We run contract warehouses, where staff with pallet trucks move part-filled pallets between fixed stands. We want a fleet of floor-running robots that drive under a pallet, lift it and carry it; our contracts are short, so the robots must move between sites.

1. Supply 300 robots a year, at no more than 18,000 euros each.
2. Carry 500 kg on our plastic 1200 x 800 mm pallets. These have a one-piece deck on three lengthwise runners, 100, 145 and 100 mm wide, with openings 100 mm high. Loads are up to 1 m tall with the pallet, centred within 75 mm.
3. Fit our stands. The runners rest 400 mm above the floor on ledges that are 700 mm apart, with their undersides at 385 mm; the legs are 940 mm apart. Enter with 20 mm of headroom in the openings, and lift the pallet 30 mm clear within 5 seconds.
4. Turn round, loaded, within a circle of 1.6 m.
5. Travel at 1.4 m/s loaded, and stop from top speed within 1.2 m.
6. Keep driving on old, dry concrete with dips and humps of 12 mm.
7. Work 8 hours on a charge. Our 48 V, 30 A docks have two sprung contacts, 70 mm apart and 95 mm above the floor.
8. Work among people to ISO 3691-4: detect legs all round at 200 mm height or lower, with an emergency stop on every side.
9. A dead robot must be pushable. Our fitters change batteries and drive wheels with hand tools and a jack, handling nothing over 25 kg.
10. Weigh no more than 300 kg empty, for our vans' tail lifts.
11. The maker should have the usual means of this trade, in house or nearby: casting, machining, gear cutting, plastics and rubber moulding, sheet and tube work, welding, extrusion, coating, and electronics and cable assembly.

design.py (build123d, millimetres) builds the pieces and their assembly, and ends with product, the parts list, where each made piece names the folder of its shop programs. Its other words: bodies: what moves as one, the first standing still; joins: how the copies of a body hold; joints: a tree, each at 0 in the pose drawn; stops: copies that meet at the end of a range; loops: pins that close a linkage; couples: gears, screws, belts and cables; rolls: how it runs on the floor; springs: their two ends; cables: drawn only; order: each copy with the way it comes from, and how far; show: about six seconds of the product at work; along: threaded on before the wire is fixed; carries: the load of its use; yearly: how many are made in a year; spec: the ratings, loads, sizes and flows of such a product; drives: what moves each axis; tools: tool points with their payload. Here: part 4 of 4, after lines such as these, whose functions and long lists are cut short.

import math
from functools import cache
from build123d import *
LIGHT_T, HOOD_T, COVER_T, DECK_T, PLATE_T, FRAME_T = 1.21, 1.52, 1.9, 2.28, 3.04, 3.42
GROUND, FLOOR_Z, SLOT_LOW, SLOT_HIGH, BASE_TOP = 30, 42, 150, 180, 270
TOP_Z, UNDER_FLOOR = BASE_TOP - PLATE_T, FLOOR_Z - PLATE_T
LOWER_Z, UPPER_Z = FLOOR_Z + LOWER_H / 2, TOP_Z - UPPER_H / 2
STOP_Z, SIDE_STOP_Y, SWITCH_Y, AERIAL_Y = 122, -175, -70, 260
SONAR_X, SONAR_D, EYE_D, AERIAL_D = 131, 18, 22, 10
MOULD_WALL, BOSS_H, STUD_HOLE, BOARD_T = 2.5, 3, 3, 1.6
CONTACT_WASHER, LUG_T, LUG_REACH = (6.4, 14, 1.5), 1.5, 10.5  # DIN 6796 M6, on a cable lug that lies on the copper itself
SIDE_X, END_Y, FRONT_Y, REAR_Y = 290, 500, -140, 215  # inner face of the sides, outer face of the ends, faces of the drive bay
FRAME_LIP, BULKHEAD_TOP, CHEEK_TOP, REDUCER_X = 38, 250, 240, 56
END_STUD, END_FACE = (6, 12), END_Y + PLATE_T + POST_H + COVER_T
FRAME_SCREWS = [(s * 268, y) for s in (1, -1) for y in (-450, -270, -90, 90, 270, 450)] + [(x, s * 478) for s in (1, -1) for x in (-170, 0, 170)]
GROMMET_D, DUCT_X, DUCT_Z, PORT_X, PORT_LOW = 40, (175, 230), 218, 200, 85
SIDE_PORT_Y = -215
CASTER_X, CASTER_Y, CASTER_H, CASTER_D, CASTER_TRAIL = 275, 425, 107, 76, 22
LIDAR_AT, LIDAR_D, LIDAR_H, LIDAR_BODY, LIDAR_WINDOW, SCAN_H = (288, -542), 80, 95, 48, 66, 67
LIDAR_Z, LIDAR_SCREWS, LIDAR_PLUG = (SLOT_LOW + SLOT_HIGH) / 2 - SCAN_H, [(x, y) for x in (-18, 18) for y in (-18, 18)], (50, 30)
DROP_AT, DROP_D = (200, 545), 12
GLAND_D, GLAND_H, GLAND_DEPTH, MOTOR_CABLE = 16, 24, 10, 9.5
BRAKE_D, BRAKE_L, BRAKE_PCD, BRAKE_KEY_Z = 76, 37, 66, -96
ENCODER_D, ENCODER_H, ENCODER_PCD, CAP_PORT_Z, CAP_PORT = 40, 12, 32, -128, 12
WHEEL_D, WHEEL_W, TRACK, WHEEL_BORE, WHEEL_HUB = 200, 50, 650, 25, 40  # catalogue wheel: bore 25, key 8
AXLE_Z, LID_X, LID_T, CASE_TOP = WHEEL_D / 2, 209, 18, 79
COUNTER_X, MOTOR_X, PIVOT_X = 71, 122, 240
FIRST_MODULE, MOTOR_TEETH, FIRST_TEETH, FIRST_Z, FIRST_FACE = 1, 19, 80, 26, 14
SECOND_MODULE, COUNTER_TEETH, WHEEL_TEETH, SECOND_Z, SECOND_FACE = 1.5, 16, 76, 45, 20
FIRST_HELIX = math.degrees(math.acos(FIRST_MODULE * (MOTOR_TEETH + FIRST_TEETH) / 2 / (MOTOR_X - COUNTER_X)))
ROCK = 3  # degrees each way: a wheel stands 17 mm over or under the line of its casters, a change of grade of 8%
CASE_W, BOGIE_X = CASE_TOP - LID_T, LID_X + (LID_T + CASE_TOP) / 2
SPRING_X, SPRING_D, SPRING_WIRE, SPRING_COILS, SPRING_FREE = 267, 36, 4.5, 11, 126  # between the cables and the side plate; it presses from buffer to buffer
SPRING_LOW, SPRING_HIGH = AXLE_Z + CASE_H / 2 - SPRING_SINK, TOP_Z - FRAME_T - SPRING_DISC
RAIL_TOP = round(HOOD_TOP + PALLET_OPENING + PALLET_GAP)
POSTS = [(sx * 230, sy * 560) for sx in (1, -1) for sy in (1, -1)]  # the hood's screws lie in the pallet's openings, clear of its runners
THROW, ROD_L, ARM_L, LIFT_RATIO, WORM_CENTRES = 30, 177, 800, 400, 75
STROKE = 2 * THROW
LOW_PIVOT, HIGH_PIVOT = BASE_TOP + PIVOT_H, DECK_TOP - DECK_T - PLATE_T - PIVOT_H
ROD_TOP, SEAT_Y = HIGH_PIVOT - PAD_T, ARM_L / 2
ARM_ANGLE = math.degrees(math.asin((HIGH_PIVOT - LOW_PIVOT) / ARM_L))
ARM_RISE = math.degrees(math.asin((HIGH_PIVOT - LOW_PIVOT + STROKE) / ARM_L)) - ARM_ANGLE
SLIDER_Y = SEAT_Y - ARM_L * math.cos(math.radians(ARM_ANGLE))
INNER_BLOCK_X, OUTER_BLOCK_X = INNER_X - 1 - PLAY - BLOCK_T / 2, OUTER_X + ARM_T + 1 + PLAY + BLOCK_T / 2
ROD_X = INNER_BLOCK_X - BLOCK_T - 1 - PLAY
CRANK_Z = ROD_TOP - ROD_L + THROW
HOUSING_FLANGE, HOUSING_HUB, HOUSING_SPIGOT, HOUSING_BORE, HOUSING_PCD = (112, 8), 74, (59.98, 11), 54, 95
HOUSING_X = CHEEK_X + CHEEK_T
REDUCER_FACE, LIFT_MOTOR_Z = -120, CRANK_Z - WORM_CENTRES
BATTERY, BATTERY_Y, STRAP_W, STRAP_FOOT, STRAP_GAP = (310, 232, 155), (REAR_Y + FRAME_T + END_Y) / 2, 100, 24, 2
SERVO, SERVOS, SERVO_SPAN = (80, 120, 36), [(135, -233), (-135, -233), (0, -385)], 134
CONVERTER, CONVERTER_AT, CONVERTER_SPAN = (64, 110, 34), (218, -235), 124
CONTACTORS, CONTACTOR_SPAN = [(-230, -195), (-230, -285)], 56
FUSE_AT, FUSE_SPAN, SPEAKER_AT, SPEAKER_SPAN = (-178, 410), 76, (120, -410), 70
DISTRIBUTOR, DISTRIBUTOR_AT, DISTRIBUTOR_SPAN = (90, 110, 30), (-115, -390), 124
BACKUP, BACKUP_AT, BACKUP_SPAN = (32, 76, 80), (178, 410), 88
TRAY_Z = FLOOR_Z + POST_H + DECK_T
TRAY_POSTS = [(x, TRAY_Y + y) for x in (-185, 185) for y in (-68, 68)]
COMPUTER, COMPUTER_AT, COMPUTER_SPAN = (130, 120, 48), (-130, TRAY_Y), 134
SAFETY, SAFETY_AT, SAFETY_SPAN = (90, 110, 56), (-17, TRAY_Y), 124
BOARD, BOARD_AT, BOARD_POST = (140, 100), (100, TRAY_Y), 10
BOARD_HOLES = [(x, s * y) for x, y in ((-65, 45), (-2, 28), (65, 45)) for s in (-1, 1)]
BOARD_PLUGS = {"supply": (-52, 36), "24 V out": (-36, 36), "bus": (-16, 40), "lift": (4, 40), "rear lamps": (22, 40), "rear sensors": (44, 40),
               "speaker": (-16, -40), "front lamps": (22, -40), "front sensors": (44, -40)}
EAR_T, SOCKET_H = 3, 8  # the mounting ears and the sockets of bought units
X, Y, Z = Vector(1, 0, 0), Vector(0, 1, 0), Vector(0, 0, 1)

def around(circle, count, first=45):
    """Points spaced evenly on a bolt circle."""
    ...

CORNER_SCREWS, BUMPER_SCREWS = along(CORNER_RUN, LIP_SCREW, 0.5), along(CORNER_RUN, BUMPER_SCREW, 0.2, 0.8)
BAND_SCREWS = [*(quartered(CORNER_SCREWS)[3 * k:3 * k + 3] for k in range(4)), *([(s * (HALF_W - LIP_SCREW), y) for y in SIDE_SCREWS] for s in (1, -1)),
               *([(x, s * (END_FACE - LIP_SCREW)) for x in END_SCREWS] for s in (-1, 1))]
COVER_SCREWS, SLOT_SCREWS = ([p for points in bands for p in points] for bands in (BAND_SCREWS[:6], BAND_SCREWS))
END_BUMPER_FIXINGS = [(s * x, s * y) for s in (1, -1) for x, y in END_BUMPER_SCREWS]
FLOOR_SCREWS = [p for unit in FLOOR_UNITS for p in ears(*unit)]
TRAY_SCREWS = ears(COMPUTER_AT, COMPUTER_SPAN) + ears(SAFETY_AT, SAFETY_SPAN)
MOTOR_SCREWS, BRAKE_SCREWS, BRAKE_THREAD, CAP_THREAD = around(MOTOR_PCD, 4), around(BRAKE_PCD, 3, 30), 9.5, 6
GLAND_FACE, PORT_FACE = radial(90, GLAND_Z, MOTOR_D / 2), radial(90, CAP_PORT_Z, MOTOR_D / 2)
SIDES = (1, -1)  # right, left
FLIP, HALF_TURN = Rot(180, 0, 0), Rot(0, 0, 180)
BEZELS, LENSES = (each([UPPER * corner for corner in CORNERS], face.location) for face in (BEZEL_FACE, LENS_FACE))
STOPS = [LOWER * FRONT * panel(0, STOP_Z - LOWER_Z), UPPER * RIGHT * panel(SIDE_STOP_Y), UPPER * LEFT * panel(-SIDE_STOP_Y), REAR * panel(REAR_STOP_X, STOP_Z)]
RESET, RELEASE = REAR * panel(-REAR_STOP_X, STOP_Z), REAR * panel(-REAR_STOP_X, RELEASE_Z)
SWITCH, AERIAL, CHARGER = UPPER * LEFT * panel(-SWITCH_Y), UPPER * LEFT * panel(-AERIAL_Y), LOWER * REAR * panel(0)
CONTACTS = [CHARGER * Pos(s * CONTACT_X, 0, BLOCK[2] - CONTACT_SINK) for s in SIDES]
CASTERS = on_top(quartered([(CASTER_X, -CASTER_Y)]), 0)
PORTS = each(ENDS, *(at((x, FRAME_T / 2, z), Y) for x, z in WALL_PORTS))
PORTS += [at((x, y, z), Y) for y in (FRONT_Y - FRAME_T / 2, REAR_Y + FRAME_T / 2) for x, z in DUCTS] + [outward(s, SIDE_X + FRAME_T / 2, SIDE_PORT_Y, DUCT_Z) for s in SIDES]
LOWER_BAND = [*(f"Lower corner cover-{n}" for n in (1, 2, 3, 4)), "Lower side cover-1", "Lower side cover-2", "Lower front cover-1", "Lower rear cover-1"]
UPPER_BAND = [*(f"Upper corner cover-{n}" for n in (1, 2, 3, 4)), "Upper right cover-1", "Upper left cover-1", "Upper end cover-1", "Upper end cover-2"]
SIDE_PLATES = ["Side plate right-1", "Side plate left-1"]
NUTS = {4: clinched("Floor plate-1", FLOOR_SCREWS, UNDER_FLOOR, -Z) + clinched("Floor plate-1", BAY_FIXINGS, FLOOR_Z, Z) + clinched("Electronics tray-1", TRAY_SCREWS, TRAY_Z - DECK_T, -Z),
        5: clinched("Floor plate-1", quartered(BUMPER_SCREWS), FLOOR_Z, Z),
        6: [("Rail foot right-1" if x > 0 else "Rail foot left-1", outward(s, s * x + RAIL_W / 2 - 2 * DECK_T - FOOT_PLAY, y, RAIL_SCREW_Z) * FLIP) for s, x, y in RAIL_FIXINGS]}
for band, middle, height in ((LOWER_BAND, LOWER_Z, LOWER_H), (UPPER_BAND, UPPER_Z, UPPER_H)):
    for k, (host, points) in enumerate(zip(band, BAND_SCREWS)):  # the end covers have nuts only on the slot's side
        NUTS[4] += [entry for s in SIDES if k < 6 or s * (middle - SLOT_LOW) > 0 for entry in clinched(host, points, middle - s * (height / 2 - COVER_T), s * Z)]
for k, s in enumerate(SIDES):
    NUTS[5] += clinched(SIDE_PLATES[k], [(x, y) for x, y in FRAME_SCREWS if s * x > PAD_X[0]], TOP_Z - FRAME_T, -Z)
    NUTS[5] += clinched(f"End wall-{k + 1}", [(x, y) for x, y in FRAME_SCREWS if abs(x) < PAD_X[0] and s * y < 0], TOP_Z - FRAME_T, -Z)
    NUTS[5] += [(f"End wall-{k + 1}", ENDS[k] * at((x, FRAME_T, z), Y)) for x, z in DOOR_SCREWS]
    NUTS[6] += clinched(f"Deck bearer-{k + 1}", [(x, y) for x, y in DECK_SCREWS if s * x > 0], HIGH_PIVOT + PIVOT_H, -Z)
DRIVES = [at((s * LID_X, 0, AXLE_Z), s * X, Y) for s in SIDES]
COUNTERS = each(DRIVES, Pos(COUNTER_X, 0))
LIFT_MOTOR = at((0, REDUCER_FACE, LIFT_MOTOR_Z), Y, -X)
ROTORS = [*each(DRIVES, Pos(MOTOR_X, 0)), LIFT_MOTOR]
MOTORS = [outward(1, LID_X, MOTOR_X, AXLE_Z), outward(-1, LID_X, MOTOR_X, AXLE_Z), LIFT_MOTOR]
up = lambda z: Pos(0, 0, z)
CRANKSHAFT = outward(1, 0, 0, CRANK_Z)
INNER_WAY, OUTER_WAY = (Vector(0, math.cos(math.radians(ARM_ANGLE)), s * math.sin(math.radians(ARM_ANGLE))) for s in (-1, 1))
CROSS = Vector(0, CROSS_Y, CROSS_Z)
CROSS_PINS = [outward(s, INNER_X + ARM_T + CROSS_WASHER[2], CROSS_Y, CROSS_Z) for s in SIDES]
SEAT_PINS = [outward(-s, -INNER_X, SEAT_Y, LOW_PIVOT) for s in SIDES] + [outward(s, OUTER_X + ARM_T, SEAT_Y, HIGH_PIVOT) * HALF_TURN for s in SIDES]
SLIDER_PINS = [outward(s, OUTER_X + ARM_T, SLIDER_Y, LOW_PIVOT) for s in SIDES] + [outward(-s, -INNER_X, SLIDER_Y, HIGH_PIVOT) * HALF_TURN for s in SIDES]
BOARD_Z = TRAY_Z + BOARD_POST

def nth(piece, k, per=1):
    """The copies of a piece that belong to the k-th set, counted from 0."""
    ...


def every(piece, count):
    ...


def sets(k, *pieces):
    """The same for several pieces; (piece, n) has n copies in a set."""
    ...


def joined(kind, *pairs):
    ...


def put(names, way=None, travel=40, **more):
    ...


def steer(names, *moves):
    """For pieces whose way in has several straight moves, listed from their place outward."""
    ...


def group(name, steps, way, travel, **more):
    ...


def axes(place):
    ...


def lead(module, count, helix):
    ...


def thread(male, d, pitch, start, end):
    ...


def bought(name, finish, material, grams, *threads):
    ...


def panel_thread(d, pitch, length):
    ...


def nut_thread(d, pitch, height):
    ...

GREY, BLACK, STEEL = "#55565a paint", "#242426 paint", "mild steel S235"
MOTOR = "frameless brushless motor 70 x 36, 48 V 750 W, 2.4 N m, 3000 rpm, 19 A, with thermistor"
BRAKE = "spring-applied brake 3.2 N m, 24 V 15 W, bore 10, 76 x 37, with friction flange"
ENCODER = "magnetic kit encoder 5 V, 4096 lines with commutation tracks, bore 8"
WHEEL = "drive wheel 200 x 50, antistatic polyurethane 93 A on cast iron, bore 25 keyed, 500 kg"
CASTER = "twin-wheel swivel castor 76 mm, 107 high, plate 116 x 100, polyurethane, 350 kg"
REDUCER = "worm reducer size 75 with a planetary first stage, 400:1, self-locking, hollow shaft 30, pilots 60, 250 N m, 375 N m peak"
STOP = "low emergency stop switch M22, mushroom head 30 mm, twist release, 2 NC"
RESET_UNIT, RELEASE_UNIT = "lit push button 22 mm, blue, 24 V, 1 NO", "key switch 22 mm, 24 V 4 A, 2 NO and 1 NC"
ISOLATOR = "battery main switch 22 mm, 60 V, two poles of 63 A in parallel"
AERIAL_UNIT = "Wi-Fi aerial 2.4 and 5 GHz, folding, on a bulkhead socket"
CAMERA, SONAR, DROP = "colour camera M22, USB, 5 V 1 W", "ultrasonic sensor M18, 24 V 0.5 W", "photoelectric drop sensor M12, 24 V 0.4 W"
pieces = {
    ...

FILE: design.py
    "Stator": bought(MOTOR, "steel", "laminated silicon steel", 480), "Winding": bought(MOTOR, "copper", "copper, potted", 55), "Rotor": bought(MOTOR, "nickel", "steel ring with neodymium magnets", 360),
    "Brake": bought(BRAKE, "zinc steel", STEEL, 750, *(thread(False, 3, 0.5, (x, y, -BRAKE_L), (x, y, 8 - BRAKE_L)) for x, y in around(ENCODER_PCD, 2, 0))),
    "Brake disc": bought(BRAKE, "#5a4632 plastic", "steel hub, aluminium disc with linings", 53),
    "Encoder": bought(ENCODER, "black plastic", "PA6-GF30", 18), "Encoder ring": bought(ENCODER, "steel", "steel with a magnetised rim", 15),

    "Wheel core": bought(WHEEL, "#303030 paint", "cast iron", 3200), "Wheel tread": bought(WHEEL, "#27405e rubber", "polyurethane", 520),
    "Caster plate": bought(CASTER, "zinc steel", STEEL, 720), "Caster fork": bought(CASTER, "zinc steel", STEEL, 720), "Caster wheels": bought(CASTER, "#27405e plastic", "polyurethane on aluminium", 460),
    "Reducer case": bought(REDUCER, "#2f5f9e paint", "aluminium A380", 4600, *(thread(False, 8, 1.25, (s * REDUCER_X, y, z), (s * (REDUCER_X - 20), y, z)) for s in SIDES for y, z in around(HOUSING_PCD, 4)),
                           *(thread(False, 5, 0.8, (x, REDUCER_FACE, z - WORM_CENTRES), (x, REDUCER_FACE + 14, z - WORM_CENTRES)) for x, z in MOTOR_SCREWS)),
    "Reducer worm": bought(REDUCER, "steel", "case-hardening steel 16MnCr5", 1500), "Reducer wheel": bought(REDUCER, "bronze", "phosphor bronze", 2900),
    "End switch": bought("inductive proximity switch, flat, 24 V, 4 mm range", "orange plastic", "PBT-GF30", 20),

    "Battery": bought("lithium iron phosphate battery pack 48 V 40 Ah, 80 A, 120 A for 10 s, in a steel box with a folding handle, with protection board, thermistors, fused charge contactor and CAN", "#35506b paint", STEEL, 20000),
    "Backup battery": bought("backup module 24 V 1.5 Ah, lithium iron phosphate, with charger, protection board and thermistor", "grey plastic", "PC V0", 420),
    "Main fuse": bought("fuse holder with a 58 V 80 A fuse", "black plastic", "PA6-GF30", 80),
    "Power distributor": bought("DC distributor 48 V 125 A with busbars, three 40 A fuses, a 10 A fuse, and a pre-charge relay with a 22 ohm 50 W resistor", "black plastic", "PA6-GF30 V0", 380),
    "Contactor": bought("DC contactor 100 A, coil 24 V 4 W with suppressor, mirror contact", "black plastic", "PA6-GF30", 200),
    "Servo drive": bought("servo drive 48 V, 25 A, 60 A peak, CANopen, 24 V logic supply, safe torque off", "aluminium", "aluminium 6063-T6", 520),
    "Converter": bought("DC-DC converter 48 V to 24 V, 240 W, with input fuse", "aluminium", "aluminium 6063-T6", 450),
    "Computer": bought("fanless navigation computer 24 V 30 W, with Wi-Fi, Ethernet switch, CAN and inertial unit", "#3a3d42 paint", "aluminium 6063-T6", 1100),
    "Safety controller": bought("modular two-channel safety controller 24 V 8 W, PL d, with scanner inputs, speed monitor, encoder repeaters and brake outputs", "yellow plastic", "PC", 600),
    "Speaker": bought("loudspeaker 56 mm, 8 ohm 2 W", "black plastic", "ABS", 70),
    "Lidar": bought("safety laser scanner 80 x 95, 270 degrees, 3 m protective field, IEC 61496 type 3, PL d, two OSSD outputs, field inputs, Ethernet, 24 V 6 W", "#141416 plastic", "aluminium A380", 500,
                    *(thread(False, 4, 0.7, (x, y, 0), (x, y, 9)) for x, y in LIDAR_SCREWS)),
    "Depth camera": bought("stereo depth camera, USB, 5 V 2 W", "#141416 plastic", "aluminium 6063-T6", 75),
    "Colour camera": bought(CAMERA, "aluminium", "aluminium 6061-T6", 35, panel_thread(EYE_D, 1, 20)), "Camera glass": bought(CAMERA, "#101012 plastic", "glass", 0.6),
    "Camera nut": bought(CAMERA, "aluminium", "aluminium 6061-T6", 3, nut_thread(EYE_D, 1, 4)),
    "Ultrasonic sensor": bought(SONAR, "#9a9b9e plastic", "PBT-GF30", 20, panel_thread(SONAR_D, 1, 30)), "Ultrasonic nut": bought(SONAR, "black plastic", "PA6", 1.5, nut_thread(SONAR_D, 1, 4)),
    "Drop sensor": bought(DROP, "nickel", "brass", 15, panel_thread(DROP_D, 1, 20)), "Drop sensor nut": bought(DROP, "nickel", "brass", 4, nut_thread(DROP_D, 1, 4)),
    "Stop body": bought(STOP, "black plastic", "PA6", 14, panel_thread(22, 1.5, 16)), "Stop head": bought(STOP, "#d8281c plastic", "PA6", 9),
    "Stop nut": bought(STOP, "grey plastic", "PA6", 4, nut_thread(22, 1.5, 5)), "Stop contacts": bought(STOP, "grey plastic", "PA6", 28),
    "Stop ring": bought("legend ring 44 mm for a 22 mm stop button", "#f0b41e plastic", "ABS", 1.2),
    "Reset body": bought(RESET_UNIT, "black plastic", "PA6", 12, panel_thread(22, 1.5, 15)), "Reset head": bought(RESET_UNIT, "#2060c8 plastic", "PC", 2),
    "Reset nut": bought(RESET_UNIT, "grey plastic", "PA6", 4, nut_thread(22, 1.5, 5)), "Reset contacts": bought(RESET_UNIT, "grey plastic", "PA6", 24),
    "Brake release body": bought(RELEASE_UNIT, "black plastic", "PA6", 30, panel_thread(22, 1.5, 15)), "Brake release key": bought(RELEASE_UNIT, "nickel", "brass", 14),
    "Brake release nut": bought(RELEASE_UNIT, "grey plastic", "PA6", 4, nut_thread(22, 1.5, 5)), "Brake release contacts": bought(RELEASE_UNIT, "grey plastic", "PA6", 32),
    "Main switch body": bought(ISOLATOR, "black plastic", "PA6", 20, panel_thread(22, 1.5, 15)), "Main switch knob": bought(ISOLATOR, "black plastic", "PA6", 14),
    "Main switch nut": bought(ISOLATOR, "grey plastic", "PA6", 4, nut_thread(22, 1.5, 5)), "Main switch contacts": bought(ISOLATOR, "grey plastic", "PA6", 110),
    "Aerial base": bought(AERIAL_UNIT, "nickel", "brass", 25, panel_thread(AERIAL_D, 1, 14)), "Aerial rod": bought(AERIAL_UNIT, "black plastic", "ABS", 20),
    "Aerial nut": bought(AERIAL_UNIT, "nickel", "brass", 2, nut_thread(AERIAL_D, 1, 3)),
}

HANDS, WHEELS = ("right", "left"), ("front right", "front left", "rear left", "rear right")
MOTOR_FIXED = ("Motor housing", "Motor shield", "Motor cap", "Stator", ("Winding", 2), "Motor front bearing outer", "Motor rear bearing outer", "Brake", ("Brake screw", 3), "Encoder",
               ("Encoder screw", 2), ("Cap screw", 2), "Motor gland", "Cap grommet", ("Motor screw", 4))
MOTOR_TURNING = ("Rotor", "Motor front bearing inner", "Motor rear bearing inner", "Brake key", "Brake disc", "Encoder ring")
ROTOR_SHAFTS = [*every("Drive rotor shaft", 2), "Lift rotor shaft-1"]

bodies = {"frame": ["Floor plate-1"]}
for k, hand in enumerate(HANDS):
    bodies[f"{hand} rocker"] = sets(k, "Gear case", "Gear lid", ("Lid dowel", 2), ("Lid screw", 6), ("Counter bearing outer", 2), "Wheel bearing outer", "Tail bearing outer", "Shaft seal", ("Pivot bush", 2), *MOTOR_FIXED,
                                    "Bogie flange", "Bogie arm", "Bogie pad", ("Bogie dowel", 2), ("Bogie screw", 4), "Bogie spring") + sets(3 - k, "Caster plate", ("Caster screw", 4))
    bodies[f"{hand} wheel"] = sets(k, "Wheel shaft", "Wheel gear", "Wheel gear key", "Wheel bearing inner", "Tail bearing inner", "Wheel key", "Wheel core", "Wheel tread", "Wheel washer", "Wheel screw")
    bodies[f"{hand} countershaft"] = sets(k, "Countershaft", "First gear", "First gear key", ("Counter bearing inner", 2))
    bodies[f"{hand} rotor"] = sets(k, "Drive rotor shaft", *MOTOR_TURNING)
    bodies[f"{hand} rod"] = sets(k, "Lift rod", ("Rod bush", 2))
    bodies[f"{hand} low slider"], bodies[f"{hand} high slider"] = nth("Slider", k), nth("Slider", k + 2)
for k, corner in enumerate(WHEELS):
    bodies[f"{corner} fork"], bodies[f"{corner} caster"] = nth("Caster fork", k), nth("Caster wheels", k)
bodies["lift rotor"] = ["Lift rotor shaft-1", "Worm key-1", "Reducer worm-1", *sets(2, *MOTOR_TURNING)]
bodies["crank"] = ["Crankshaft-1", "Hub key-1", "Reducer wheel-1", "Rod pin-1", "Rod pin-3", *sets(0, *((p, 2) for p in ("Crank", "Crank key", "Crank set screw", "Crank shim", "Crank bearing inner")))]
bodies["inner scissor"] = [*sets(0, *((p, 2) for p in ("Inner arm", "Inner tube", "Cross pin", "Cross washer", "Seat pin"))), "Scissor brace-1", *sets(1, ("Slider pin", 2), ("Slider washer", 2))]
bodies["outer scissor"] = [*sets(0, *((p, 2) for p in ("Outer arm", "Outer tube", "Cross bush", "Slider pin", "Slider washer"))), *nth("Seat pin", 1, 2)]
bodies["deck"] = ["Deck-1", "Deck beam-1", "Rail foot right-1", "Rail foot left-1", "Rod pin-2", "Rod pin-4", *sets(0, ("Pallet rail", 2), ("Rail screw", 16), ("Clinch nut M6", len(NUTS[6])), ("Deck screw", 8), ("Rod block", 2)),
                  *sets(0, ("Deck bearer", 2), ("Deck stud", 8), ("Deck nut", 8), ("Beam screw", 4)), *sets(1, ("Seat block", 2), ("Seat bush", 2), ("Groove block", 2))]

BULKHEADS = ["Front bulkhead-1", "Rear bulkhead-1"]
# MAG fillet welds, stitched
joins = joined("weld", ("Floor plate-1", [*SIDE_PLATES, *BULKHEADS, *every("End wall", 2), *every("Lift cheek", 2), "Battery strap-1"]), *((p, [*BULKHEADS, *every("End wall", 2)]) for p in SIDE_PLATES),
               *((p, BULKHEADS) for p in every("Lift cheek", 2)), ("End wall-1", every("Caster pad", 2)), *((p, ["Floor plate-1", "Rear bulkhead-1", "End wall-2"]) for p in every("Pivot lug", 2)),
               ("Front bulkhead-1", nth("Buffer lug", 0, 2)), ("End wall-2", nth("Buffer lug", 1, 2)), *((SIDE_PLATES[k], [*sets(k, "Caster pad", "Pivot boss", "Spring seat", "Buffer lug"), f"Buffer lug-{4 - k}"]) for k in (0, 1)),
               *((f"End wall-{n}", f"Lidar bracket-{n}") for n in (1, 2)),
               *((f"Bogie arm-{k + 1}", sets(k, "Bogie flange", "Bogie pad")) for k in (0, 1)), ("Deck beam-1", every("Deck bearer", 2)), ("Lift hood-1", every("Hood collar", 2)), ("Scissor brace-1", every("Inner tube", 2)),
               *((arm, every(f"{frame} tube", 2)) for frame in ("Inner", "Outer") for arm in every(f"{frame} arm", 2)))
# Bearings are pressed onto their shafts first; the aluminium housings are warmed to 80 C and go over the outer rings.
# The glue is retaining compound. Of the brake disc it holds only the hub, on whose splines the disc floats
for k, shaft in enumerate(ROTOR_SHAFTS):
    n = k + 1
    joins += joined("press", (shaft, sets(k, "Motor front bearing inner", "Motor rear bearing inner")), (f"Motor shield-{n}", f"Motor front bearing outer-{n}"), (f"Motor housing-{n}", f"Motor rear bearing outer-{n}"))
    joins += joined("glue", (shaft, sets(k, "Rotor", "Encoder ring", "Brake disc")), (f"Motor housing-{n}", f"Stator-{n}"))
    joins += joined("snap", (f"Motor cap-{n}", f"Cap grommet-{n}"))
for k in (0, 1):
    n = k + 1
    joins += joined("press", (f"Gear case-{n}", [*sets(k, "Wheel bearing outer", "Shaft seal", ("Pivot bush", 2), ("Lid dowel", 2), ("Bogie dowel", 2)), f"Counter bearing outer-{2 * k + 1}"]),
                    (f"Gear lid-{n}", [f"Tail bearing outer-{n}", f"Counter bearing outer-{2 * k + 2}"]), (f"Countershaft-{n}", sets(k, "First gear", ("Counter bearing inner", 2))),
                    (f"Wheel shaft-{n}", sets(k, "Wheel gear", "Wheel bearing inner", "Tail bearing inner")), (f"Bearing housing-{n}", f"Crank bearing outer-{n}"),
                    (f"Lift rod-{n}", nth("Rod bush", k, 2)), (f"Outer arm-{n}", f"Cross bush-{n}"))
    joins += joined("glue", ("Crankshaft-1", f"Crank bearing inner-{n}"))
# Wrapped bushes, seals, clinch nuts and studs are drawn at the size of their holes; as sold they are oversize or bite in
CLINCHED = [(host, f"Clinch nut M{d}-{k + 1}", place) for d, nuts in NUTS.items() for k, (host, place) in enumerate(nuts)]
joins += joined("press", *((host, name) for host, name, _ in CLINCHED))
for k in range(4):
    joins += joined("press", (f"Seat block-{k + 1}", f"Seat bush-{k + 1}"), (f"Upper corner cover-{k + 1}", nth("Clinch stud", k, 2) + nth("Clinch stud", k + 4, 2)))
END_COVERS = [band[k] for k in (6, 7) for band in (LOWER_BAND, UPPER_BAND)]
joins += joined("press", *((host, nth("End stud", k, 4)) for k, host in enumerate(END_COVERS)))
GROMMET_WALLS = [*(wall for wall in (*every("End wall", 2), *BULKHEADS) for _ in range(4)), *SIDE_PLATES]
joins += joined("snap", *zip(GROMMET_WALLS, every("Grommet", len(PORTS))))


def hinge(name, on, moves, point, axis=X, **more):
    return {"name": name, "type": "hinge", "on": on, "moves": moves, "at": list(point), "axis": list(axis), **more}


def slide(name, on, moves, point, axis, travel):
    return {"name": name, "type": "slide", "on": on, "moves": moves, "at": list(point), "axis": list(axis), "range": [0, travel]}


SLIDER_TRAVEL = SEAT_Y - SLIDER_Y - ARM_L * math.cos(math.radians(ARM_ANGLE + ARM_RISE))
joints = [hinge("lift crank", "frame", "crank", CRANKSHAFT.position, range=[0, 180]),
          slide("lift", "frame", "deck", (0, 0, HIGH_PIVOT), Z, STROKE),
          hinge("lift rotor", "frame", "lift rotor", LIFT_MOTOR.position, Y),
          hinge("inner scissor", "frame", "inner scissor", (0, SEAT_Y, LOW_PIVOT), -X, range=[0, ARM_RISE]),
          hinge("outer scissor", "inner scissor", "outer scissor", CROSS, range=[0, 2 * ARM_RISE])]
loops = [{"between": ["outer scissor", "deck"], "at": [0, SEAT_Y, HIGH_PIVOT], "axis": list(X)}]
couples = [{"follows": "lift rotor", "drive": "lift crank", "ratio": LIFT_RATIO, "between": ["Reducer worm-1", "Reducer wheel-1"], "unit": True}]
stops, springs = [], []
# On a level floor wheel and rear caster keep each rocker at 0; below 0 the wheel follows a dip, above it a bump.
for k, (s, hand) in enumerate(zip(SIDES, HANDS)):
    n, rocker = k + 1, f"{hand} rocker"
    joints += [hinge(rocker, "frame", rocker, (s * BOGIE_X, PIVOT_X, AXLE_Z), -X, range=[-ROCK, ROCK]),
               hinge(f"{hand} wheel", rocker, f"{hand} wheel", (s * TRACK / 2, 0, AXLE_Z)),
               hinge(f"{hand} countershaft", rocker, f"{hand} countershaft", COUNTERS[k].position),
               hinge(f"{hand} rotor", rocker, f"{hand} rotor", ROTORS[k].position),
               hinge(f"{hand} rod", "crank", f"{hand} rod", (s * ROD_X, 0, CRANK_Z - THROW)),
               slide(f"{hand} low slider", "frame", f"{hand} low slider", (s * OUTER_BLOCK_X, SLIDER_Y, LOW_PIVOT), Y, SLIDER_TRAVEL),
               slide(f"{hand} high slider", "deck", f"{hand} high slider", (s * INNER_BLOCK_X, SLIDER_Y, HIGH_PIVOT), Y, SLIDER_TRAVEL)]
    loops += [{"between": [f"{hand} rod", "deck"], "at": [s * ROD_X, 0, ROD_TOP], "axis": list(X)},
              {"between": [f"{hand} low slider", "outer scissor"], "at": [s * OUTER_BLOCK_X, SLIDER_Y, LOW_PIVOT], "axis": list(X)},
              {"between": [f"{hand} high slider", "inner scissor"], "at": [s * INNER_BLOCK_X, SLIDER_Y, HIGH_PIVOT], "axis": list(X)}]
    couples += [{"follows": f"{hand} countershaft", "drive": f"{hand} wheel", "ratio": -WHEEL_TEETH / COUNTER_TEETH, "between": [f"Countershaft-{n}", f"Wheel gear-{n}"]},
                {"follows": f"{hand} rotor", "drive": f"{hand} countershaft", "ratio": -FIRST_TEETH / MOTOR_TEETH, "between": [f"Drive rotor shaft-{n}", f"First gear-{n}"]}]
    stops += [{"joint": rocker, "at": ROCK, "between": sets(k, "Gear case", "Rocker buffer")}, {"joint": rocker, "at": -ROCK, "between": [f"Bogie arm-{n}", f"Rocker buffer-{4 - k}"]}]
    springs += [{"copy": f"Bogie spring-{n}", "from": [rocker, [s * SPRING_X, 0, SPRING_LOW]], "to": ["frame", [s * SPRING_X, 0, SPRING_HIGH]]}]
for place, corner, carrier in zip(CASTERS, WHEELS, ("frame", "frame", "left rocker", "right rocker")):
    joints += [hinge(f"{corner} swivel", carrier, f"{corner} fork", place.position + Z * (CASTER_H - 12), Z),
               hinge(f"{corner} caster", f"{corner} fork", f"{corner} caster", place.position + Vector(0, CASTER_TRAIL, CASTER_D / 2))]


# Order of assembly

def nutted(host):
    """A sheet piece, and the clinch nuts that are pressed into it."""
    ways = {}
    for _, name, place in (entry for entry in CLINCHED if entry[0] == host):
        ways.setdefault(tuple(round(v) for v in axes(place)[2]), []).append(name)
    return [put(host), *(put(names, way, 8) for way, names in ways.items())]


def aside(host, way, travel, *steps):
    """The same, built aside with what is fixed to it."""
    return group(host.lower(), [*nutted(host), *steps], way, travel)


def band_screws(piece, level, *covers):
    """The screws of these covers of the lower (0) or upper (1) band."""
    points = SLOT_SCREWS if piece == "Slot screw" else COVER_SCREWS
    return [f"{piece}-{level * len(points) + points.index(p) + 1}" for k in covers for p in BAND_SCREWS[k]]


def motor_steps(k):
    n, (x, y, z) = k + 1, axes(MOTORS[k])
    rotor = [put(ROTOR_SHAFTS[k]), put(f"Rotor-{n}", -z, 130), put(sets(k, "Motor front bearing inner", "Motor front bearing outer"), z, 60), put(sets(k, "Motor rear bearing inner", "Motor rear bearing outer"), -z, 70)]
    return [put(f"Motor housing-{n}"), put(sets(k, "Stator", ("Winding", 2)), z, 70), put(f"Motor gland-{n}", y, 20), *group(f"rotor {n}", rotor, z, 140), put(f"Motor shield-{n}", z, 60),
            put(f"Brake key-{n}", axes(ROTORS[k])[1], 30), put(sets(k, "Brake", "Brake disc"), -z, 60), put(nth("Brake screw", k, 3), -z, 50), put(sets(k, "Encoder", "Encoder ring"), -z, 20),
            put(nth("Encoder screw", k, 2), -z, 25), *group(f"cap {n}", [put(f"Motor cap-{n}"), put(f"Cap grommet-{n}", y, 15)], -z, 80), put(f"Cap screw-{2 * k + 1}", x, 15), put(f"Cap screw-{2 * k + 2}", -x, 15)]


def caster_steps(k):
    return [put(sets(k, "Caster plate", "Caster fork", "Caster wheels"), -Z, 120), put(nth("Caster screw", k, 4), -Z, 110)]


def drive_steps(k):
    """A whole bogie is built on the bench. Its spring goes in with it, and is pressed as the bogie is jacked up to its pin."""
    n, (x, y, z) = k + 1, axes(DRIVES[k])
    rings = lambda name, i: [f"{name} inner-{i}", f"{name} outer-{i}"]
    counter = [put(f"Countershaft-{n}"), put(f"First gear key-{n}", y, 20), put(f"First gear-{n}", -z, 40), put(rings("Counter bearing", 2 * k + 1), z, 20), put(rings("Counter bearing", 2 * k + 2), -z, 20)]
    gears = [put(f"Wheel shaft-{n}"), put(f"Wheel gear key-{n}", y, 20), put(f"Wheel gear-{n}", z, 110), put(rings("Wheel bearing", n), z, 90), put(rings("Tail bearing", n), -z, 20),
             *group(f"countershaft {n}", counter, x, 50)]
    return [put(f"Gear case-{n}"), put(f"Pivot bush-{2 * k + 1}", z, 30), put(f"Pivot bush-{2 * k + 2}", -z, 30), put(nth("Lid dowel", k, 2), -z, 20), put(nth("Bogie dowel", k, 2), x, 20),
            *group(f"gears {n}", gears, -z, 130), put(f"Shaft seal-{n}", z, 70), put(f"Gear lid-{n}", -z, 30), put(nth("Lid screw", k, 6), -z, 35),
            *group(f"motor {n}", motor_steps(k), -z, 45, lead=lead(FIRST_MODULE, MOTOR_TEETH, FIRST_HELIX), at=list(ROTORS[k].position)), put(nth("Motor screw", k, 4), -z, 135),
            put(f"Wheel key-{n}", y, 20), put(sets(k, "Wheel core", "Wheel tread"), z, 60), put(f"Wheel washer-{n}", z, 20), put(f"Wheel screw-{n}", z, 30),
            *group(f"bogie arm {n}", [put(f"Bogie arm-{n}"), put(f"Bogie flange-{n}", -x, 20), put(f"Bogie pad-{n}", -Z, 20)], x, 30), put(nth("Bogie screw", k, 4), x, 40), *caster_steps(3 - k),
            put(f"Bogie spring-{n}", Z, 20)]


def stop_steps(k):
    out = axes(STOPS[k])[2]
    return [put(f"Stop ring-{k + 1}", out, 15), put(sets(k, "Stop body", "Stop head"), out, 30), put(f"Stop nut-{k + 1}", -out, 25), put(f"Stop contacts-{k + 1}", -out, 20)]


def switch_steps(name, head):
    return [put([f"{name} body-1", f"{name} {head}-1"], Y, 30), put(f"{name} nut-1", -Y, 25), put(f"{name} contacts-1", -Y, 20)]


def scissor_steps():
    frame = lambda name: [put(f"{name} arm-1"), put(every(f"{name} tube", 2), -X, 20), put(f"{name} arm-2", -X, 20)]
    steps = [*frame("Outer"), put("Cross bush-1", -X, 20), put("Cross bush-2", X, 20), *group("inner scissor", [*frame("Inner"), put("Scissor brace-1", X.cross(INNER_WAY), 30)], INNER_WAY, 900)]
    for k, place in enumerate(CROSS_PINS):
        steps += [put(f"Cross washer-{k + 1}", Z, 50), put(f"Cross pin-{k + 1}", axes(place)[2], 45)]
    for k, (seat, slider) in enumerate(zip(SEAT_PINS, SLIDER_PINS)):
        n, a, b = k + 1, axes(seat)[2], axes(slider)[2]
        steps += [*group(f"seat {n}", [put(f"Seat block-{n}"), put(f"Seat bush-{n}", -a, 25)], a, 25), put(f"Seat pin-{n}", a, 50),
                  put(f"Slider washer-{n}", b, 15), *group(f"groove {n}", [put(f"Groove block-{n}"), put(f"Slider-{n}", -b, 25)], b, 25), put(f"Slider pin-{n}", b, 50)]
    return steps


def upper_body_steps():
    steps = [put("Top plate-1"), *group("scissors", scissor_steps(), Z, 60), put(every("Top channel", 2), -Z), put(every("Block screw", 8), -Z, 60),
             put(every("Hood post", len(POSTS)), Z, 15), put(every("Post screw", len(POSTS)), -Z, 20)]
    for k in range(4):
        n, a, b = k + 1, -axes(BEZELS[k])[2], -axes(LENSES[k])[2]
        steps += aside(UPPER_BAND[k], -Z, 100, put(nth("Clinch stud", k, 2), -a, 20), put(nth("Clinch stud", k + 4, 2), -b, 20),
                       put(f"Lamp lens-{n}", b, 25), put(f"Lamp board-{n}", b, 20), put(nth("Stud nut", k + 4, 2), b, 15),
                       put(f"Bezel-{n}", a, 25), put(f"Depth camera-{n}", a, 20), put(nth("Stud nut", k, 2), a, 25))
    steps += aside("Upper right cover-1", -Z, 100, *stop_steps(1))
    steps += aside("Upper left cover-1", -Z, 100, *stop_steps(2), put(["Main switch body-1", "Main switch knob-1"], -X, 30), put("Main switch nut-1", X, 25), put("Main switch contacts-1", X, 20),
                   put(["Aerial base-1", "Aerial rod-1"], -X, 25), put("Aerial nut-1", X, 25))
    return [*steps, put(band_screws("Cover screw", 1, *range(6)), Z, 15), put(sets(1, ("Slot plate", 2), ("Plain slot plate", 2)), -Z), put(band_screws("Slot screw", 1, *range(6)), -Z, 15)]


def end_steps(k):
    """The front (0) or rear (1) door with both its covers: four screws in the scan slot hold it all."""
    n, out, cover = k + 1, (-Y, Y)[k], 6 + k
    charger = [put("Contact block-1"), put(every("Charge contact", 2), Y, 15), put(every("Contact fixing screw", 4), -Y, 20), *(put(every(f"Contact {piece}", 2), -Y, 20) for piece in ("lug", "washer", "screw"))]
    lower = [*group("charger", charger, Y, 30), put(every("Contact block screw", 4), -Y, 20), *stop_steps(3), *switch_steps("Reset", "head"), *switch_steps("Brake release", "key")] if k else stop_steps(0)
    upper = [put(sets(k, "Colour camera", "Camera glass"), out, 45), put(f"Camera nut-{n}", -out, 45), put(nth("Ultrasonic sensor", k, 2), out, 45), put(nth("Ultrasonic nut", k, 2), -out, 45)]
    steps = [put(f"End door-{n}"), *[put(nth("Battery buffer", 1, 2), -Y, 25)] * k]
    for level, (fittings, way) in enumerate(((lower, Z), (upper, -Z))):
        i = 2 * k + level
        steps += [*aside(END_COVERS[i], out, 30, put(nth("End stud", i, 4), out, 20), *fittings, put(nth("End post", i, 4), -out, 20), put(f"Slot end plate-{n + 2 * level}", way, 15),
                         put(band_screws("Slot screw", level, cover), way, 15)), put(nth("End post screw", i, 4), -out, 20)]
    return [*group(f"door {n}", steps, out, 140), put(nth("Door screw", k, 4), out, 115)]


def assembly_order():
    steps = [*nutted("Floor plate-1"), put("Battery strap-1", Z, 20), put(every("Pivot lug", 2), Z, 130), put(BULKHEADS, Z, 230), put(every("Lift cheek", 2), Z, 230), put(nth("Buffer lug", 0, 2), Y, 20)]
    for k, s in enumerate(SIDES):
        steps += [*aside(SIDE_PLATES[k], s * X, 110, put(f"Spring seat-{k + 1}", -Z, 20)), put(f"Pivot boss-{k + 1}", s * X, 40)]
    steps += [put(every("Caster pad", 2), -Y, 160), put(nth("Buffer lug", 1, 2), Y, 100), *aside("End wall-1", -Y, 60), *aside("End wall-2", Y, 60), put("Lidar bracket-1", -Y, 20), put("Lidar bracket-2", Y, 20)]
    steps += [put(nth("Grommet", 0, 4), -Y, 15), put(every("Grommet", 16)[4:], Y, 15), put("Grommet-17", X, 15), put("Grommet-18", -X, 15)]
    steps += [put(every("Rocker buffer", 4), -Z, 160), put(nth("Battery buffer", 0, 2), Y, 25), *caster_steps(0), *caster_steps(1)]

    steps += [put(["Reducer case-1", "Reducer worm-1", "Reducer wheel-1"], Z, 230), put(every("Reducer shim", 2), Z, 160), *group("crankshaft", [put("Crankshaft-1"), put("Hub key-1", Z, 20)], X, 175)]
    steps += [*group("lift motor", [*motor_steps(2), put("Worm key-1", Z, 20)], -Y, 70), steer(nth("Motor screw", 2, 4), -160 * Y, 200 * Z)]
    for k, s in enumerate(SIDES):
        n, out = k + 1, s * X
        housing = [put(f"Bearing housing-{n}"), put(sets(k, "Crank bearing inner", "Crank bearing outer"), out, 25), put(f"End switch-{n}", out, 25), put(nth("End switch screw", k, 2), out, 25)]
        rod = [put(f"Lift rod-{n}"), put(f"Rod bush-{2 * k + 1}", -out, 25), put(f"Rod bush-{2 * k + 2}", out, 25), put(f"Rod block-{n}", out, 25), put(f"Rod pin-{2 * k + 2}", -out, 50)]
        steps += [*group(f"housing {n}", housing, out, 60), steer(nth("Housing screw", k, 4), 60 * out, 160 * Z), put(f"Crank shim-{n}", out, 30), put(f"Crank key-{n}", Z, 30), put(f"Crank-{n}", out, 30),
                  put(f"Crank set screw-{n}", Z, 20), *group(f"rod {n}", rod, Z, 150), put(f"Rod pin-{2 * k + 1}", out, 50)]
    for k, s in enumerate(SIDES):
        steps += [*group(f"bogie {k + 1}", drive_steps(k), -Z, 200), put(f"Pivot pin-{k + 1}", s * X, 100), put(nth("Pivot screw", k, 2), s * X, 20)]

    tray = [*nutted("Electronics tray-1"), put(["Computer-1", "Safety controller-1"], Z), put(every("Unit screw", len(FLOOR_SCREWS + TRAY_SCREWS))[len(FLOOR_SCREWS):], Z, 70),
            put(every("Board post", len(BOARD_HOLES)), Z, 15), put(nth("Board screw", 0, len(BOARD_HOLES)), -Z, 25), put("Controller board-1", Z, 15), put(nth("Board screw", 1, len(BOARD_HOLES)), Z, 15)]
    steps += [put([*every("Servo drive", 3), *every("Contactor", 2), "Converter-1", "Main fuse-1", "Speaker-1", "Power distributor-1", "Backup battery-1"], Z, 230), put(every("Unit screw", len(FLOOR_SCREWS)), Z, 70),
              put(every("Tray post", 4), Z), put(every("Post screw", len(POSTS + TRAY_POSTS))[len(POSTS):], -Z, 20),
              {"group": "tray", "steps": tray}, steer("@tray", 25 * Z, 20 * Y, 150 * Z), put(every("Tray screw", 4), Z, 20),
              put(every("Drop sensor", 4), -Z, 35), put(every("Drop sensor nut", 4), Z, 35), put(every("Level stud", 6), Z, 20), put(every("Level nut", 6), Z, 20)]
    for k in (0, 1):
        steps += [*group(f"lidar {k + 1}", [put(f"Levelling plate-{k + 1}"), put(f"Lidar-{k + 1}", Z, 20), put(nth("Lidar screw", k, 4), -Z, 20)], Z, 180), put(nth("Level lock nut", k, 3), Z, 20)]

    for host, way in zip(LOWER_BAND, [*(axes(lens)[2] for lens in LENSES), X, -X]):
        steps += aside(host, way, 60)
    steps += [put(band_screws("Cover screw", 0, *range(6)), -Z, 15), put(every("Bumper right", 2) + every("Bumper left", 2) + every("End bumper", 2), -Z, 25),
              put(every("Bumper sleeve", 4 * len(BUMPER_SCREWS) + len(END_BUMPER_FIXINGS)), -Z, 20),
              put(every("Bumper screw", 4 * len(BUMPER_SCREWS)) + every("End bumper screw", len(END_BUMPER_FIXINGS)), -Z, 20), put(every("Bay cover", 2), -Z, 25), put(every("Bay screw", 8), -Z, 15),
              put(sets(0, ("Slot plate", 2), ("Plain slot plate", 2)), Z, 130), put(band_screws("Slot screw", 0, *range(6)), Z, 15), *group("upper body", upper_body_steps(), Z, 210), put(every("Frame screw", len(FRAME_SCREWS)), Z, 15),
              put("Battery-1", Y, 380), *end_steps(0), *end_steps(1)]
    for k, s in enumerate(SIDES):
        steps += [put(f"Wheel guard-{k + 1}", s * X, 110), put(nth("Guard screw", k, 2), s * X, 110)]
    deck_frame = [put("Deck beam-1"), *aside("Deck bearer-1", Z, 20), *aside("Deck bearer-2", Z, 20)]
    return [*steps, *group("deck frame", deck_frame, Z, 40), put(every("Deck stud", 8) + every("Beam screw", 4), Z, 35), put("Deck-1", Z, 90),
            *aside("Rail foot right-1", Z, 30), *aside("Rail foot left-1", Z, 30), put(every("Deck screw", 8) + every("Deck nut", 8), Z, 50),
            put(every("Pallet rail", 2), Z, 60), put(nth("Rail screw", 0, 8), X, 15), put(nth("Rail screw", 1, 8), -X, 15),
            *group("hood", [put("Lift hood-1"), put(every("Hood collar", 2), -Z, 30)], Z, 200), put(every("Hood screw", len(POSTS)), Z, 15)]


# Harness

def cable(d, finish, *points, start="frame"):
    """A cable along straight runs, bent at a little over three diameters; its first run is fast to the body start."""
    p = [Vector(q) for q in points]
    ways = [(b - a).normalized() for a, b in zip(p, p[1:])]
    through = [[start, p[0], ways[0]]]
    for corner, before, after in zip(p[1:], ways, ways[1:]):
        back = 3.2 * d * math.tan(math.radians(before.get_angle(after)) / 2)
        through += [["frame", corner - before * back, before], ["frame", corner + after * back, after]] if back > 0.5 else []
    through.append(["frame", p[-1], ways[-1]])
    if start != "frame":
        through[1][0] = start
    return {"d": d, "finish": finish, "through": [[body, [round(v, 2) for v in point], [round(v, 3) for v in way]] for body, point, way in through]}


def plug(unit, x, y, height):
    return Vector(unit[0] + x, unit[1] + y, height + SOCKET_H)


def down_to(end, z):
    return [(end.X, end.Y, z), end]


def arch(a, b, z):
    return [a, (a.X, a.Y, z), *down_to(b, z)]


def lane(s, duct, dx, dz, *ys):
    """A place in the inner (0) or outer (1) grommets of the bulkheads on one side."""
    return [(s * (DUCT_X[duct] + dx), y, DUCT_Z + dz) for y in ys]

def harness():
    power, minus, motor, signal, safe, data = "red rubber", "black rubber", "orange rubber", "grey rubber", "yellow rubber", "blue rubber"
    servo = lambda k, x, y: plug(SERVOS[k], x, y, FLOOR_Z + SERVO[2])  # rear: motor, and the safety controller's lead; front: supply, bus in and out
    contactor = lambda k, y: plug(CONTACTORS[k], 0, y, FLOOR_Z + 52)
    distributor = lambda x, y: plug(DISTRIBUTOR_AT, x, y, FLOOR_Z + DISTRIBUTOR[2])
    converter = lambda x, y: plug(CONVERTER_AT, x, y, FLOOR_Z + CONVERTER[2])
    computer = lambda x, y: plug(COMPUTER_AT, x, y, TRAY_Z + COMPUTER[2])
    safety = lambda x, y: plug(SAFETY_AT, x, y, TRAY_Z + SAFETY[2])
    backup = lambda y: plug(BACKUP_AT, 0, y, FLOOR_Z + BACKUP[2])
    board = lambda name, x=0: Vector(BOARD_AT[0] + BOARD_PLUGS[name][0] + x, BOARD_AT[1] + BOARD_PLUGS[name][1], BOARD_Z + BOARD_T)
    fuse = lambda y: plug(FUSE_AT, 0, y, FLOOR_Z + 24)
    tip = lambda place, z: (place * up(z)).position
    past_rear, past_front, pack_z, over, under_tray = REAR_Y + 32, FRONT_Y - 32, FLOOR_Z + BATTERY[2] + 9, DUCT_Z + 6, 112
    gland = lambda k: tip(MOTORS[k] * GLAND_FACE.location, GLAND_H)
    encoder = lambda k: (MOTORS[k] * Pos(0, ENCODER_D / 2 + 3, CAP_PORT_Z)).position
    switch, port_x = tip(SWITCH, -45), SIDE_X - 30

    cables = [cable(7, power, (-145, BATTERY_Y + 30, pack_z), (FUSE_AT[0], BATTERY_Y + 30, pack_z), *down_to(fuse(-20), 130)),
              cable(7, power, *down_to(fuse(20), 205)[::-1], *lane(-1, 1, 8, -5, 330, FRONT_Y - 10), (-238, SIDE_PORT_Y + 6, DUCT_Z - 5), (-340, SIDE_PORT_Y + 6, DUCT_Z - 5),
                    (-312, SWITCH_Y - 90, UPPER_Z - 8), (-312, SWITCH_Y - 12, UPPER_Z - 8), switch + Vector(0, -12, -8)),
              cable(7, power, switch + Vector(0, -12, 8), (-312, SWITCH_Y - 12, UPPER_Z + 8), (-312, SWITCH_Y - 90, UPPER_Z + 8), (-340, SIDE_PORT_Y + 5, DUCT_Z + 7), (CONTACTORS[0][0], SIDE_PORT_Y + 5, DUCT_Z + 7),
                    *down_to(contactor(0, 10), 140)),
              cable(7, power, *arch(contactor(0, -10), contactor(1, 10), 130)),
              cable(7, power, *down_to(contactor(1, -10), 126)[::-1], (-195, -282, 126), (-150, -288, under_tray), *down_to(distributor(-33, 40), under_tray)),
              cable(7, minus, (-120, BATTERY_Y + 2, pack_z), (-120, BATTERY_Y - 30, pack_z), *lane(-1, 1, 0, -9, past_rear + 10, past_front), (-190, -235, 140), (-185, -275, under_tray - 8), *down_to(distributor(-11, 40), under_tray - 8)),
              cable(4, power, *down_to(contactor(1, 10), 130)[::-1], (-200, -300, 100), *down_to(distributor(-38, -40), 100)),
              cable(4, power, *down_to(contactor(0, 10), 124)[::-1], (-195, -250, 96), (-165, -330, 96), *down_to(distributor(-28, -40), 96)),
              cable(9, power, *arch(distributor(11, 40), servo(1, -26, -45), under_tray + 4)),
              cable(9, power, *arch(distributor(33, 40), servo(0, -26, -45), under_tray + 4)),
              cable(9, power, *arch(distributor(11, -40), servo(2, -26, -45), under_tray + 4)),
              cable(6, power, *down_to(distributor(33, -40), 102)[::-1], (-60, -318, 102), (175, -306, 102), *down_to(converter(-12, -42), 106)),
              cable(4, power, *arch(converter(-14, 42), board("supply"), 200)),
              cable(5, power, *arch(converter(0, 42), safety(11, 42), 228)),
              cable(4, power, *down_to(converter(14, 42), 210)[::-1], *lane(1, 1, 2, -8, FRONT_Y - 20, past_rear), *down_to(backup(-25), DUCT_Z - 8)),
              cable(4, power, *arch(board("24 V out"), computer(54, 46), 230)),
              cable(3, data, *arch(board("bus", -2), computer(46, 46), 224)),
              cable(4, data, *arch(board("bus", 2), servo(0, 26, -45), 190)),
              cable(4, data, *arch(servo(0, 0, -45), servo(1, 26, -45), 172)),
              cable(4, data, *down_to(servo(1, 0, -45), 102)[::-1], (-50, -400, 102), *down_to(servo(2, 0, -45), 102)),
              *(cable(3, safe, *arch(safety(x, -42), Vector(CONTACTORS[k][0] + 14, CONTACTORS[k][1], FLOOR_Z + 52), z)) for k, x, z in ((0, 5, 218), (1, 11, 226))),
              cable(3, safe, *down_to(safety(17, -42), 216)[::-1], (-90, -482, 216), (-90, -482, 100), *down_to(distributor(-11, -40), 100)),
              cable(3, data, *arch(safety(11, 20), computer(34, 46), 216)),
              *(cable(1.6, signal, (SPEAKER_AT[0] + 3 * x, SPEAKER_AT[1], FLOOR_Z + 28), (SPEAKER_AT[0] + 3 * x, SPEAKER_AT[1], 95), (84 + x, -484, 95), (84 + x, -484, 180), *down_to(board("speaker", x), 180)) for x in (-1.25, 1.25)),
              cable(4, data, (120, BATTERY_Y + 2, pack_z), (120, BATTERY_Y - 20, pack_z), *lane(1, 1, -6, -8, past_rear, past_front), *down_to(board("bus"), DUCT_Z - 8))]
    for k, s in enumerate(SIDES):
        rocker = f"{HANDS[k]} rocker"
        cables += [cable(MOTOR_CABLE, motor, gland(k), (gland(k).X, MOTOR_X, 236), *lane(s, 0, -9, -4, 20, past_front - 16), *down_to(servo(k, -26 * s, 45), 140), start=rocker),
                   cable(6, signal, encoder(k), (encoder(k).X, MOTOR_X, 200), (s * 150, 70, 205), *lane(s, 0, 1, -11, 20, past_front), *down_to(safety(33 * s, 20), over), start=rocker),
                   cable(6, safe, *arch(safety(33 * s, 42), servo(k, 26 * s, 45), over)),
                   cable(3, signal, (s * (HOUSING_X + 17), -14, CRANK_Z - 46 * s), (s * (HOUSING_X + 17), -85, CRANK_Z - 46 * s), *lane(s, 0, 9, -5, FRONT_Y + 25, past_front), *down_to(board("lift", 2 * s), DUCT_Z - 5))]
        stop = tip(STOPS[k + 1], -45)
        cables += [cable(4, safe, stop, (s * 325, SIDE_STOP_Y, UPPER_Z), (s * 325, SIDE_PORT_Y - 7, DUCT_Z - 5), (s * port_x, SIDE_PORT_Y - 7, DUCT_Z - 5), (s * 120, -290, 232), *down_to(safety(33 * s, -20), 228))]
    cables += [cable(MOTOR_CABLE, motor, gland(2), (0, gland(2).Y, 210), (-26, -277, 210), (-26, -277, under_tray + 4), *down_to(servo(2, -26, 45), under_tray + 4)),
               cable(6, signal, *arch(encoder(2), safety(-11, 20), over + 6)),
               cable(6, safe, *down_to(safety(-11, 42), over)[::-1], (26, -288, over), (26, -288, 108), *down_to(servo(2, 26, 45), 108)),
               cable(3, data, tip(AERIAL, -14), (-325, AERIAL_Y, UPPER_Z), (-305, 200, 250), (-305, -150, 250), (-315, SIDE_PORT_Y - 8, DUCT_Z + 7), (-port_x, SIDE_PORT_Y - 8, DUCT_Z + 7), *down_to(computer(-52, 46), DUCT_Z + 7))]

    # Both ends carry the same sensors; their leads pass the end walls beside the doors, and those of the rear come forward through the bulkheads.
    # Each lead of a door's covers has a plug at its fitting, and a loop that lets the door draw out far enough to reach it.
    def home(end, s, duct, dx, dz, target):
        return [*(lane(s, duct, dx, dz, past_rear + 30, past_front) if end > 0 else []), *down_to(target, over)]

    def high(end, s, dx, dz):
        return [(s * (PORT_X + dx), end * y, DUCT_Z + dz) for y in (END_Y + 22, END_Y - 26)]

    def low(end, s, dx, dz, top=over):
        return [(s * (PORT_X + dx), end * y, z) for y, z in ((END_Y + 28, PORT_LOW + dz), (END_Y - 22, PORT_LOW + dz), (END_Y - 22, top))]

    def loop(end, s, z, far):
        return [(s * x, end * y, z) for x, y in ((far, END_Y + 62), (far, END_Y + 28))]

    for end, name in ((-1, "front"), (1, "rear")):
        for s in SIDES:
            k = {(1, -1): 0, (-1, -1): 1, (-1, 1): 2, (1, 1): 3}[s, end]
            lamp, sonar, drop = tip(LENSES[k], -COVER_T - MOULD_WALL - BOARD_T), Vector(s * SONAR_X, end * (END_FACE - 38), UPPER_Z), Vector(s * DROP_AT[0], end * DROP_AT[1], UNDER_FLOOR + 25)
            camera = tip(BEZELS[k], -COVER_T - MOULD_WALL - 22)
            cables += [cable(4, data, camera, camera - Y * end * 25, *high(end, s, 8, 5), *home(end, s, 0, 0, 11, computer(10 * s, 46 * end))),
                       cable(4, signal, lamp, tip(LENSES[k], -40), *high(end, s, 8, -5), *home(end, s, 0, 8, 7, board(f"{name} lamps", 2 * s))),
                       cable(3, signal, sonar, sonar - Y * end * 12, (s * 180, end * 550, 200), *loop(end, s, 200, 290), *high(end, s, 0, -9), *home(end, s, 0, -7, 9, board(f"{name} sensors", 6 * s))),
                       cable(3, signal, drop, (drop.X, drop.Y, PORT_LOW - 10), *low(end, s, 0, -10), *home(end, s, 1, 10, 4, board(f"{name} sensors", 2 * s)))]
        eye, s = Vector(0, end * (END_FACE - 34), UPPER_Z), -end
        cables += [cable(4, data, eye, eye - Y * end * 30, (end * 150, end * 536, UPPER_Z), (end * 190, end * 562, 246), *loop(end, end, 246, 290), *high(end, end, -6, 6), *home(end, end, 1, -9, 4, computer(-34, 46 * end)))]
        for d, finish, dy, dx, target in ((6, safe, -7, 6, safety(33 * s, -42)), (5, data, 7, -6, computer(-44, 46 * end))):
            start = Vector(s * (LIDAR_AT[0] - LIDAR_PLUG[0]), s * (LIDAR_AT[1] + dy), LIDAR_Z + LIDAR_PLUG[1])
            cables += [cable(d, finish, start, (s * (PORT_X + dx), start.Y, start.Z), (s * (PORT_X + dx), start.Y, PORT_LOW + 4), *low(end, s, dx, 4)[1:], *home(end, s, 1, dx - 3, 4, target))]
    stop = tip(STOPS[0], -45)
    cables += [cable(4, safe, stop, stop + Y * 16, (-150, -539, STOP_Z), (-190, -562, STOP_Z), *loop(-1, -1, STOP_Z, 290), *low(-1, -1, 0, 6), *down_to(safety(-11, -42), over))]
    stop, reset, release = (tip(place, -45) for place in (STOPS[3], RESET, RELEASE))
    cables += [cable(4, safe, stop, stop - Y * 30, (-185, 570, 100), (-228, 570, 70), (-228, 528, 70), *low(1, -1, -8, -5), *home(1, -1, 1, -8, -4, safety(-11, -20))),
               cable(4, safe, reset, reset - Y * 24, (190, 562, 135), *loop(1, 1, 135, 290), *low(1, 1, 9, 6), *home(1, 1, 1, 2, 9, safety(6, -20))),
               cable(4, safe, release + X * 5, release + Vector(5, -24, 0), (185, 562, 110), *loop(1, 1, 110, 290), *low(1, 1, 9, -2), *home(1, 1, 1, 0, 1, safety(16, -20))),
               cable(4, power, release - X * 5, release + Vector(-5, -24, 0), (180, 562, 100), *loop(1, 1, 100, 290), *low(1, 1, 7, -8, 160), *down_to(backup(25), 160))]
    for k, (contact, finish) in enumerate(zip(CONTACTS, (power, minus))):
        lug, z = (contact * FLIP * Pos(0, LUG_REACH, 16)).position, PORT_LOW + 4 - 7 * k
        cables += [cable(6, finish, lug, lug - Y * (50 + 8 * k), (165, lug.Y - 50 - 8 * k, z), (215, 575, z), (305, 575, z), (305, END_Y + 28, z), *low(1, 1, -7, z - PORT_LOW, pack_z)[:3],
                         (PORT_X - 7, BATTERY_Y + 72 + 7 * k, pack_z), (145, BATTERY_Y + 72 + 7 * k, pack_z))]
    return cables


product = {
    "name": "Pallet-lifting warehouse robot",
    "yearly": 300,
    "pieces": pieces,
    "bodies": bodies,
    "joins": joins,
    "joints": joints,
    "loops": loops,
    "couples": couples,
    "stops": stops,
    "springs": springs,
    # Wheels: 2.4 N m x 20 x 0.94, 3000 rpm / 20; the laden tread slips at about 90 N m. Lift: 2.4 N m x 400 x 0.4, which the drive limits to the reducer's rated and peak torque; 3000 rpm / 400.
    "drives": [*({"joint": f"{hand} wheel", "by": sets(k, "Stator", "Rotor"), "rated": 45, "peak": 125, "speed": 900, "brake": True} for k, hand in enumerate(HANDS)),
               {"joint": "lift crank", "by": sets(2, "Stator", "Rotor"), "rated": 250, "peak": 375, "speed": 45, "brake": True}],
    "tools": [{"on": "Deck-1", "at": [0, 0, RAIL_TOP], "payload_kg": 500}],
    "carries": [{"on": every("Pallet rail", 2), "newtons": 4900}],
    "rolls": {"along": [0, -1, 0], "wheels": [*([f"{hand} wheel", f"Wheel tread-{k + 1}"] for k, hand in enumerate(HANDS)), *([f"{corner} caster", f"Caster wheels-{k + 1}"] for k, corner in enumerate(WHEELS))]},
    # Plugs and cable ties aren't drawn
    # 48 V battery rail, 49 A with all at their rating, 110 A for the 2 s of both wheels' peak; single 10 mm2 silicone leads behind an 80 A fuse.
    #   Plus: battery, fuse, main switch, contactor 1, contactor 2, distributor. Minus: battery, distributor.
    #   Two 6 mm2 leads bring 30 A of charge to the pack's own fuse and contactor, so the contacts are dead off the dock.
    # 48 V drive rail: from the distributor's 40 A fuses a cable of 2 x 4 mm2 to each drive (wheels 18 A, 53 A peak; lift 9 A). Each drive: an orange cable, 3 x 2.5 mm2 and the thermistor's pair, to its motor (19 A).
    #   Pre-charge: contactor 1 closes, the distributor's relay and resistor bridge contactor 2 for 1 s (2.2 A), then that closes. A tap ahead of contactor 1 passes the distributor's 10 A fuse to the converter (4 A).
    # 24 V rail, 7 A, from the converter to safety controller (4 A), backup battery (0.2 A) and controller board, which passes 2 A through a 4 A fuse to the computer and fuses its own loads at 1 A.
    #   Controller board: four lamp boards (red, green and amber, 20 mA each), amplifier and speaker, two lift end switches, four ultrasonic and four drop sensors, CAN to drives, battery and computer.
    #   Its inlet is a JST VH plug and its outlet to the computer a Molex Micro-Fit, so that the two leads can't be swapped.
    #   Computer: both lidars' Ethernet, four depth and two colour cameras (5 V, USB), aerial. The depth cameras watch the floor ahead; the drop sensors are a last guard at docking speed, 0.3 m/s.
    # Safety chain, ISO 3691-4 PL d, in yellow cables that all end at the safety controller; the computer has no part in it.
    #   In: both lidars' two OSSD outputs (with their 24 V and the choice of field by speed), four stop buttons of two channels, the reset button, the contactors' mirror contacts,
    #   and from each motor's cap a grey cable with its encoder (5 V), for the safe speed, and its brake (24 V 0.6 A), which the controller feeds itself.
    #   Out: both contactor coils, the pre-charge relay, and to each of the three drives a cable with two channels of safe torque off, 24 V for its logic, and its encoder's repeated signal.
    #   A stop takes off all torque, opens the contactors and closes all brakes: 2 x 3.2 N m x 20 / 0.1 m = 1280 N, which the treads grip when laden: 0.8 m from full speed. After a stop button only the reset restarts.
    #   The key switch feeds both wheel brakes from the backup battery, also when the main battery is flat, and keeps the torque off: the robot can then be pushed.
    "cables": harness(),
    "order": assembly_order(),
    "show": [{"move": {"roll": 900}, "seconds": 1.5}, {"move": {"lift crank": 180}, "seconds": 4, "steady": True}, {"move": {"roll": 0}, "seconds": 1.5}],
    "spec": {"grams": 220000, "volts": 48, "watts": 220, "run_hours": 8,
             "work": [{"drive": "lift crank", "by": "motor", "out": "lift", "travel": STROKE, "newtons": 4900, "rated": 250000}]},
}
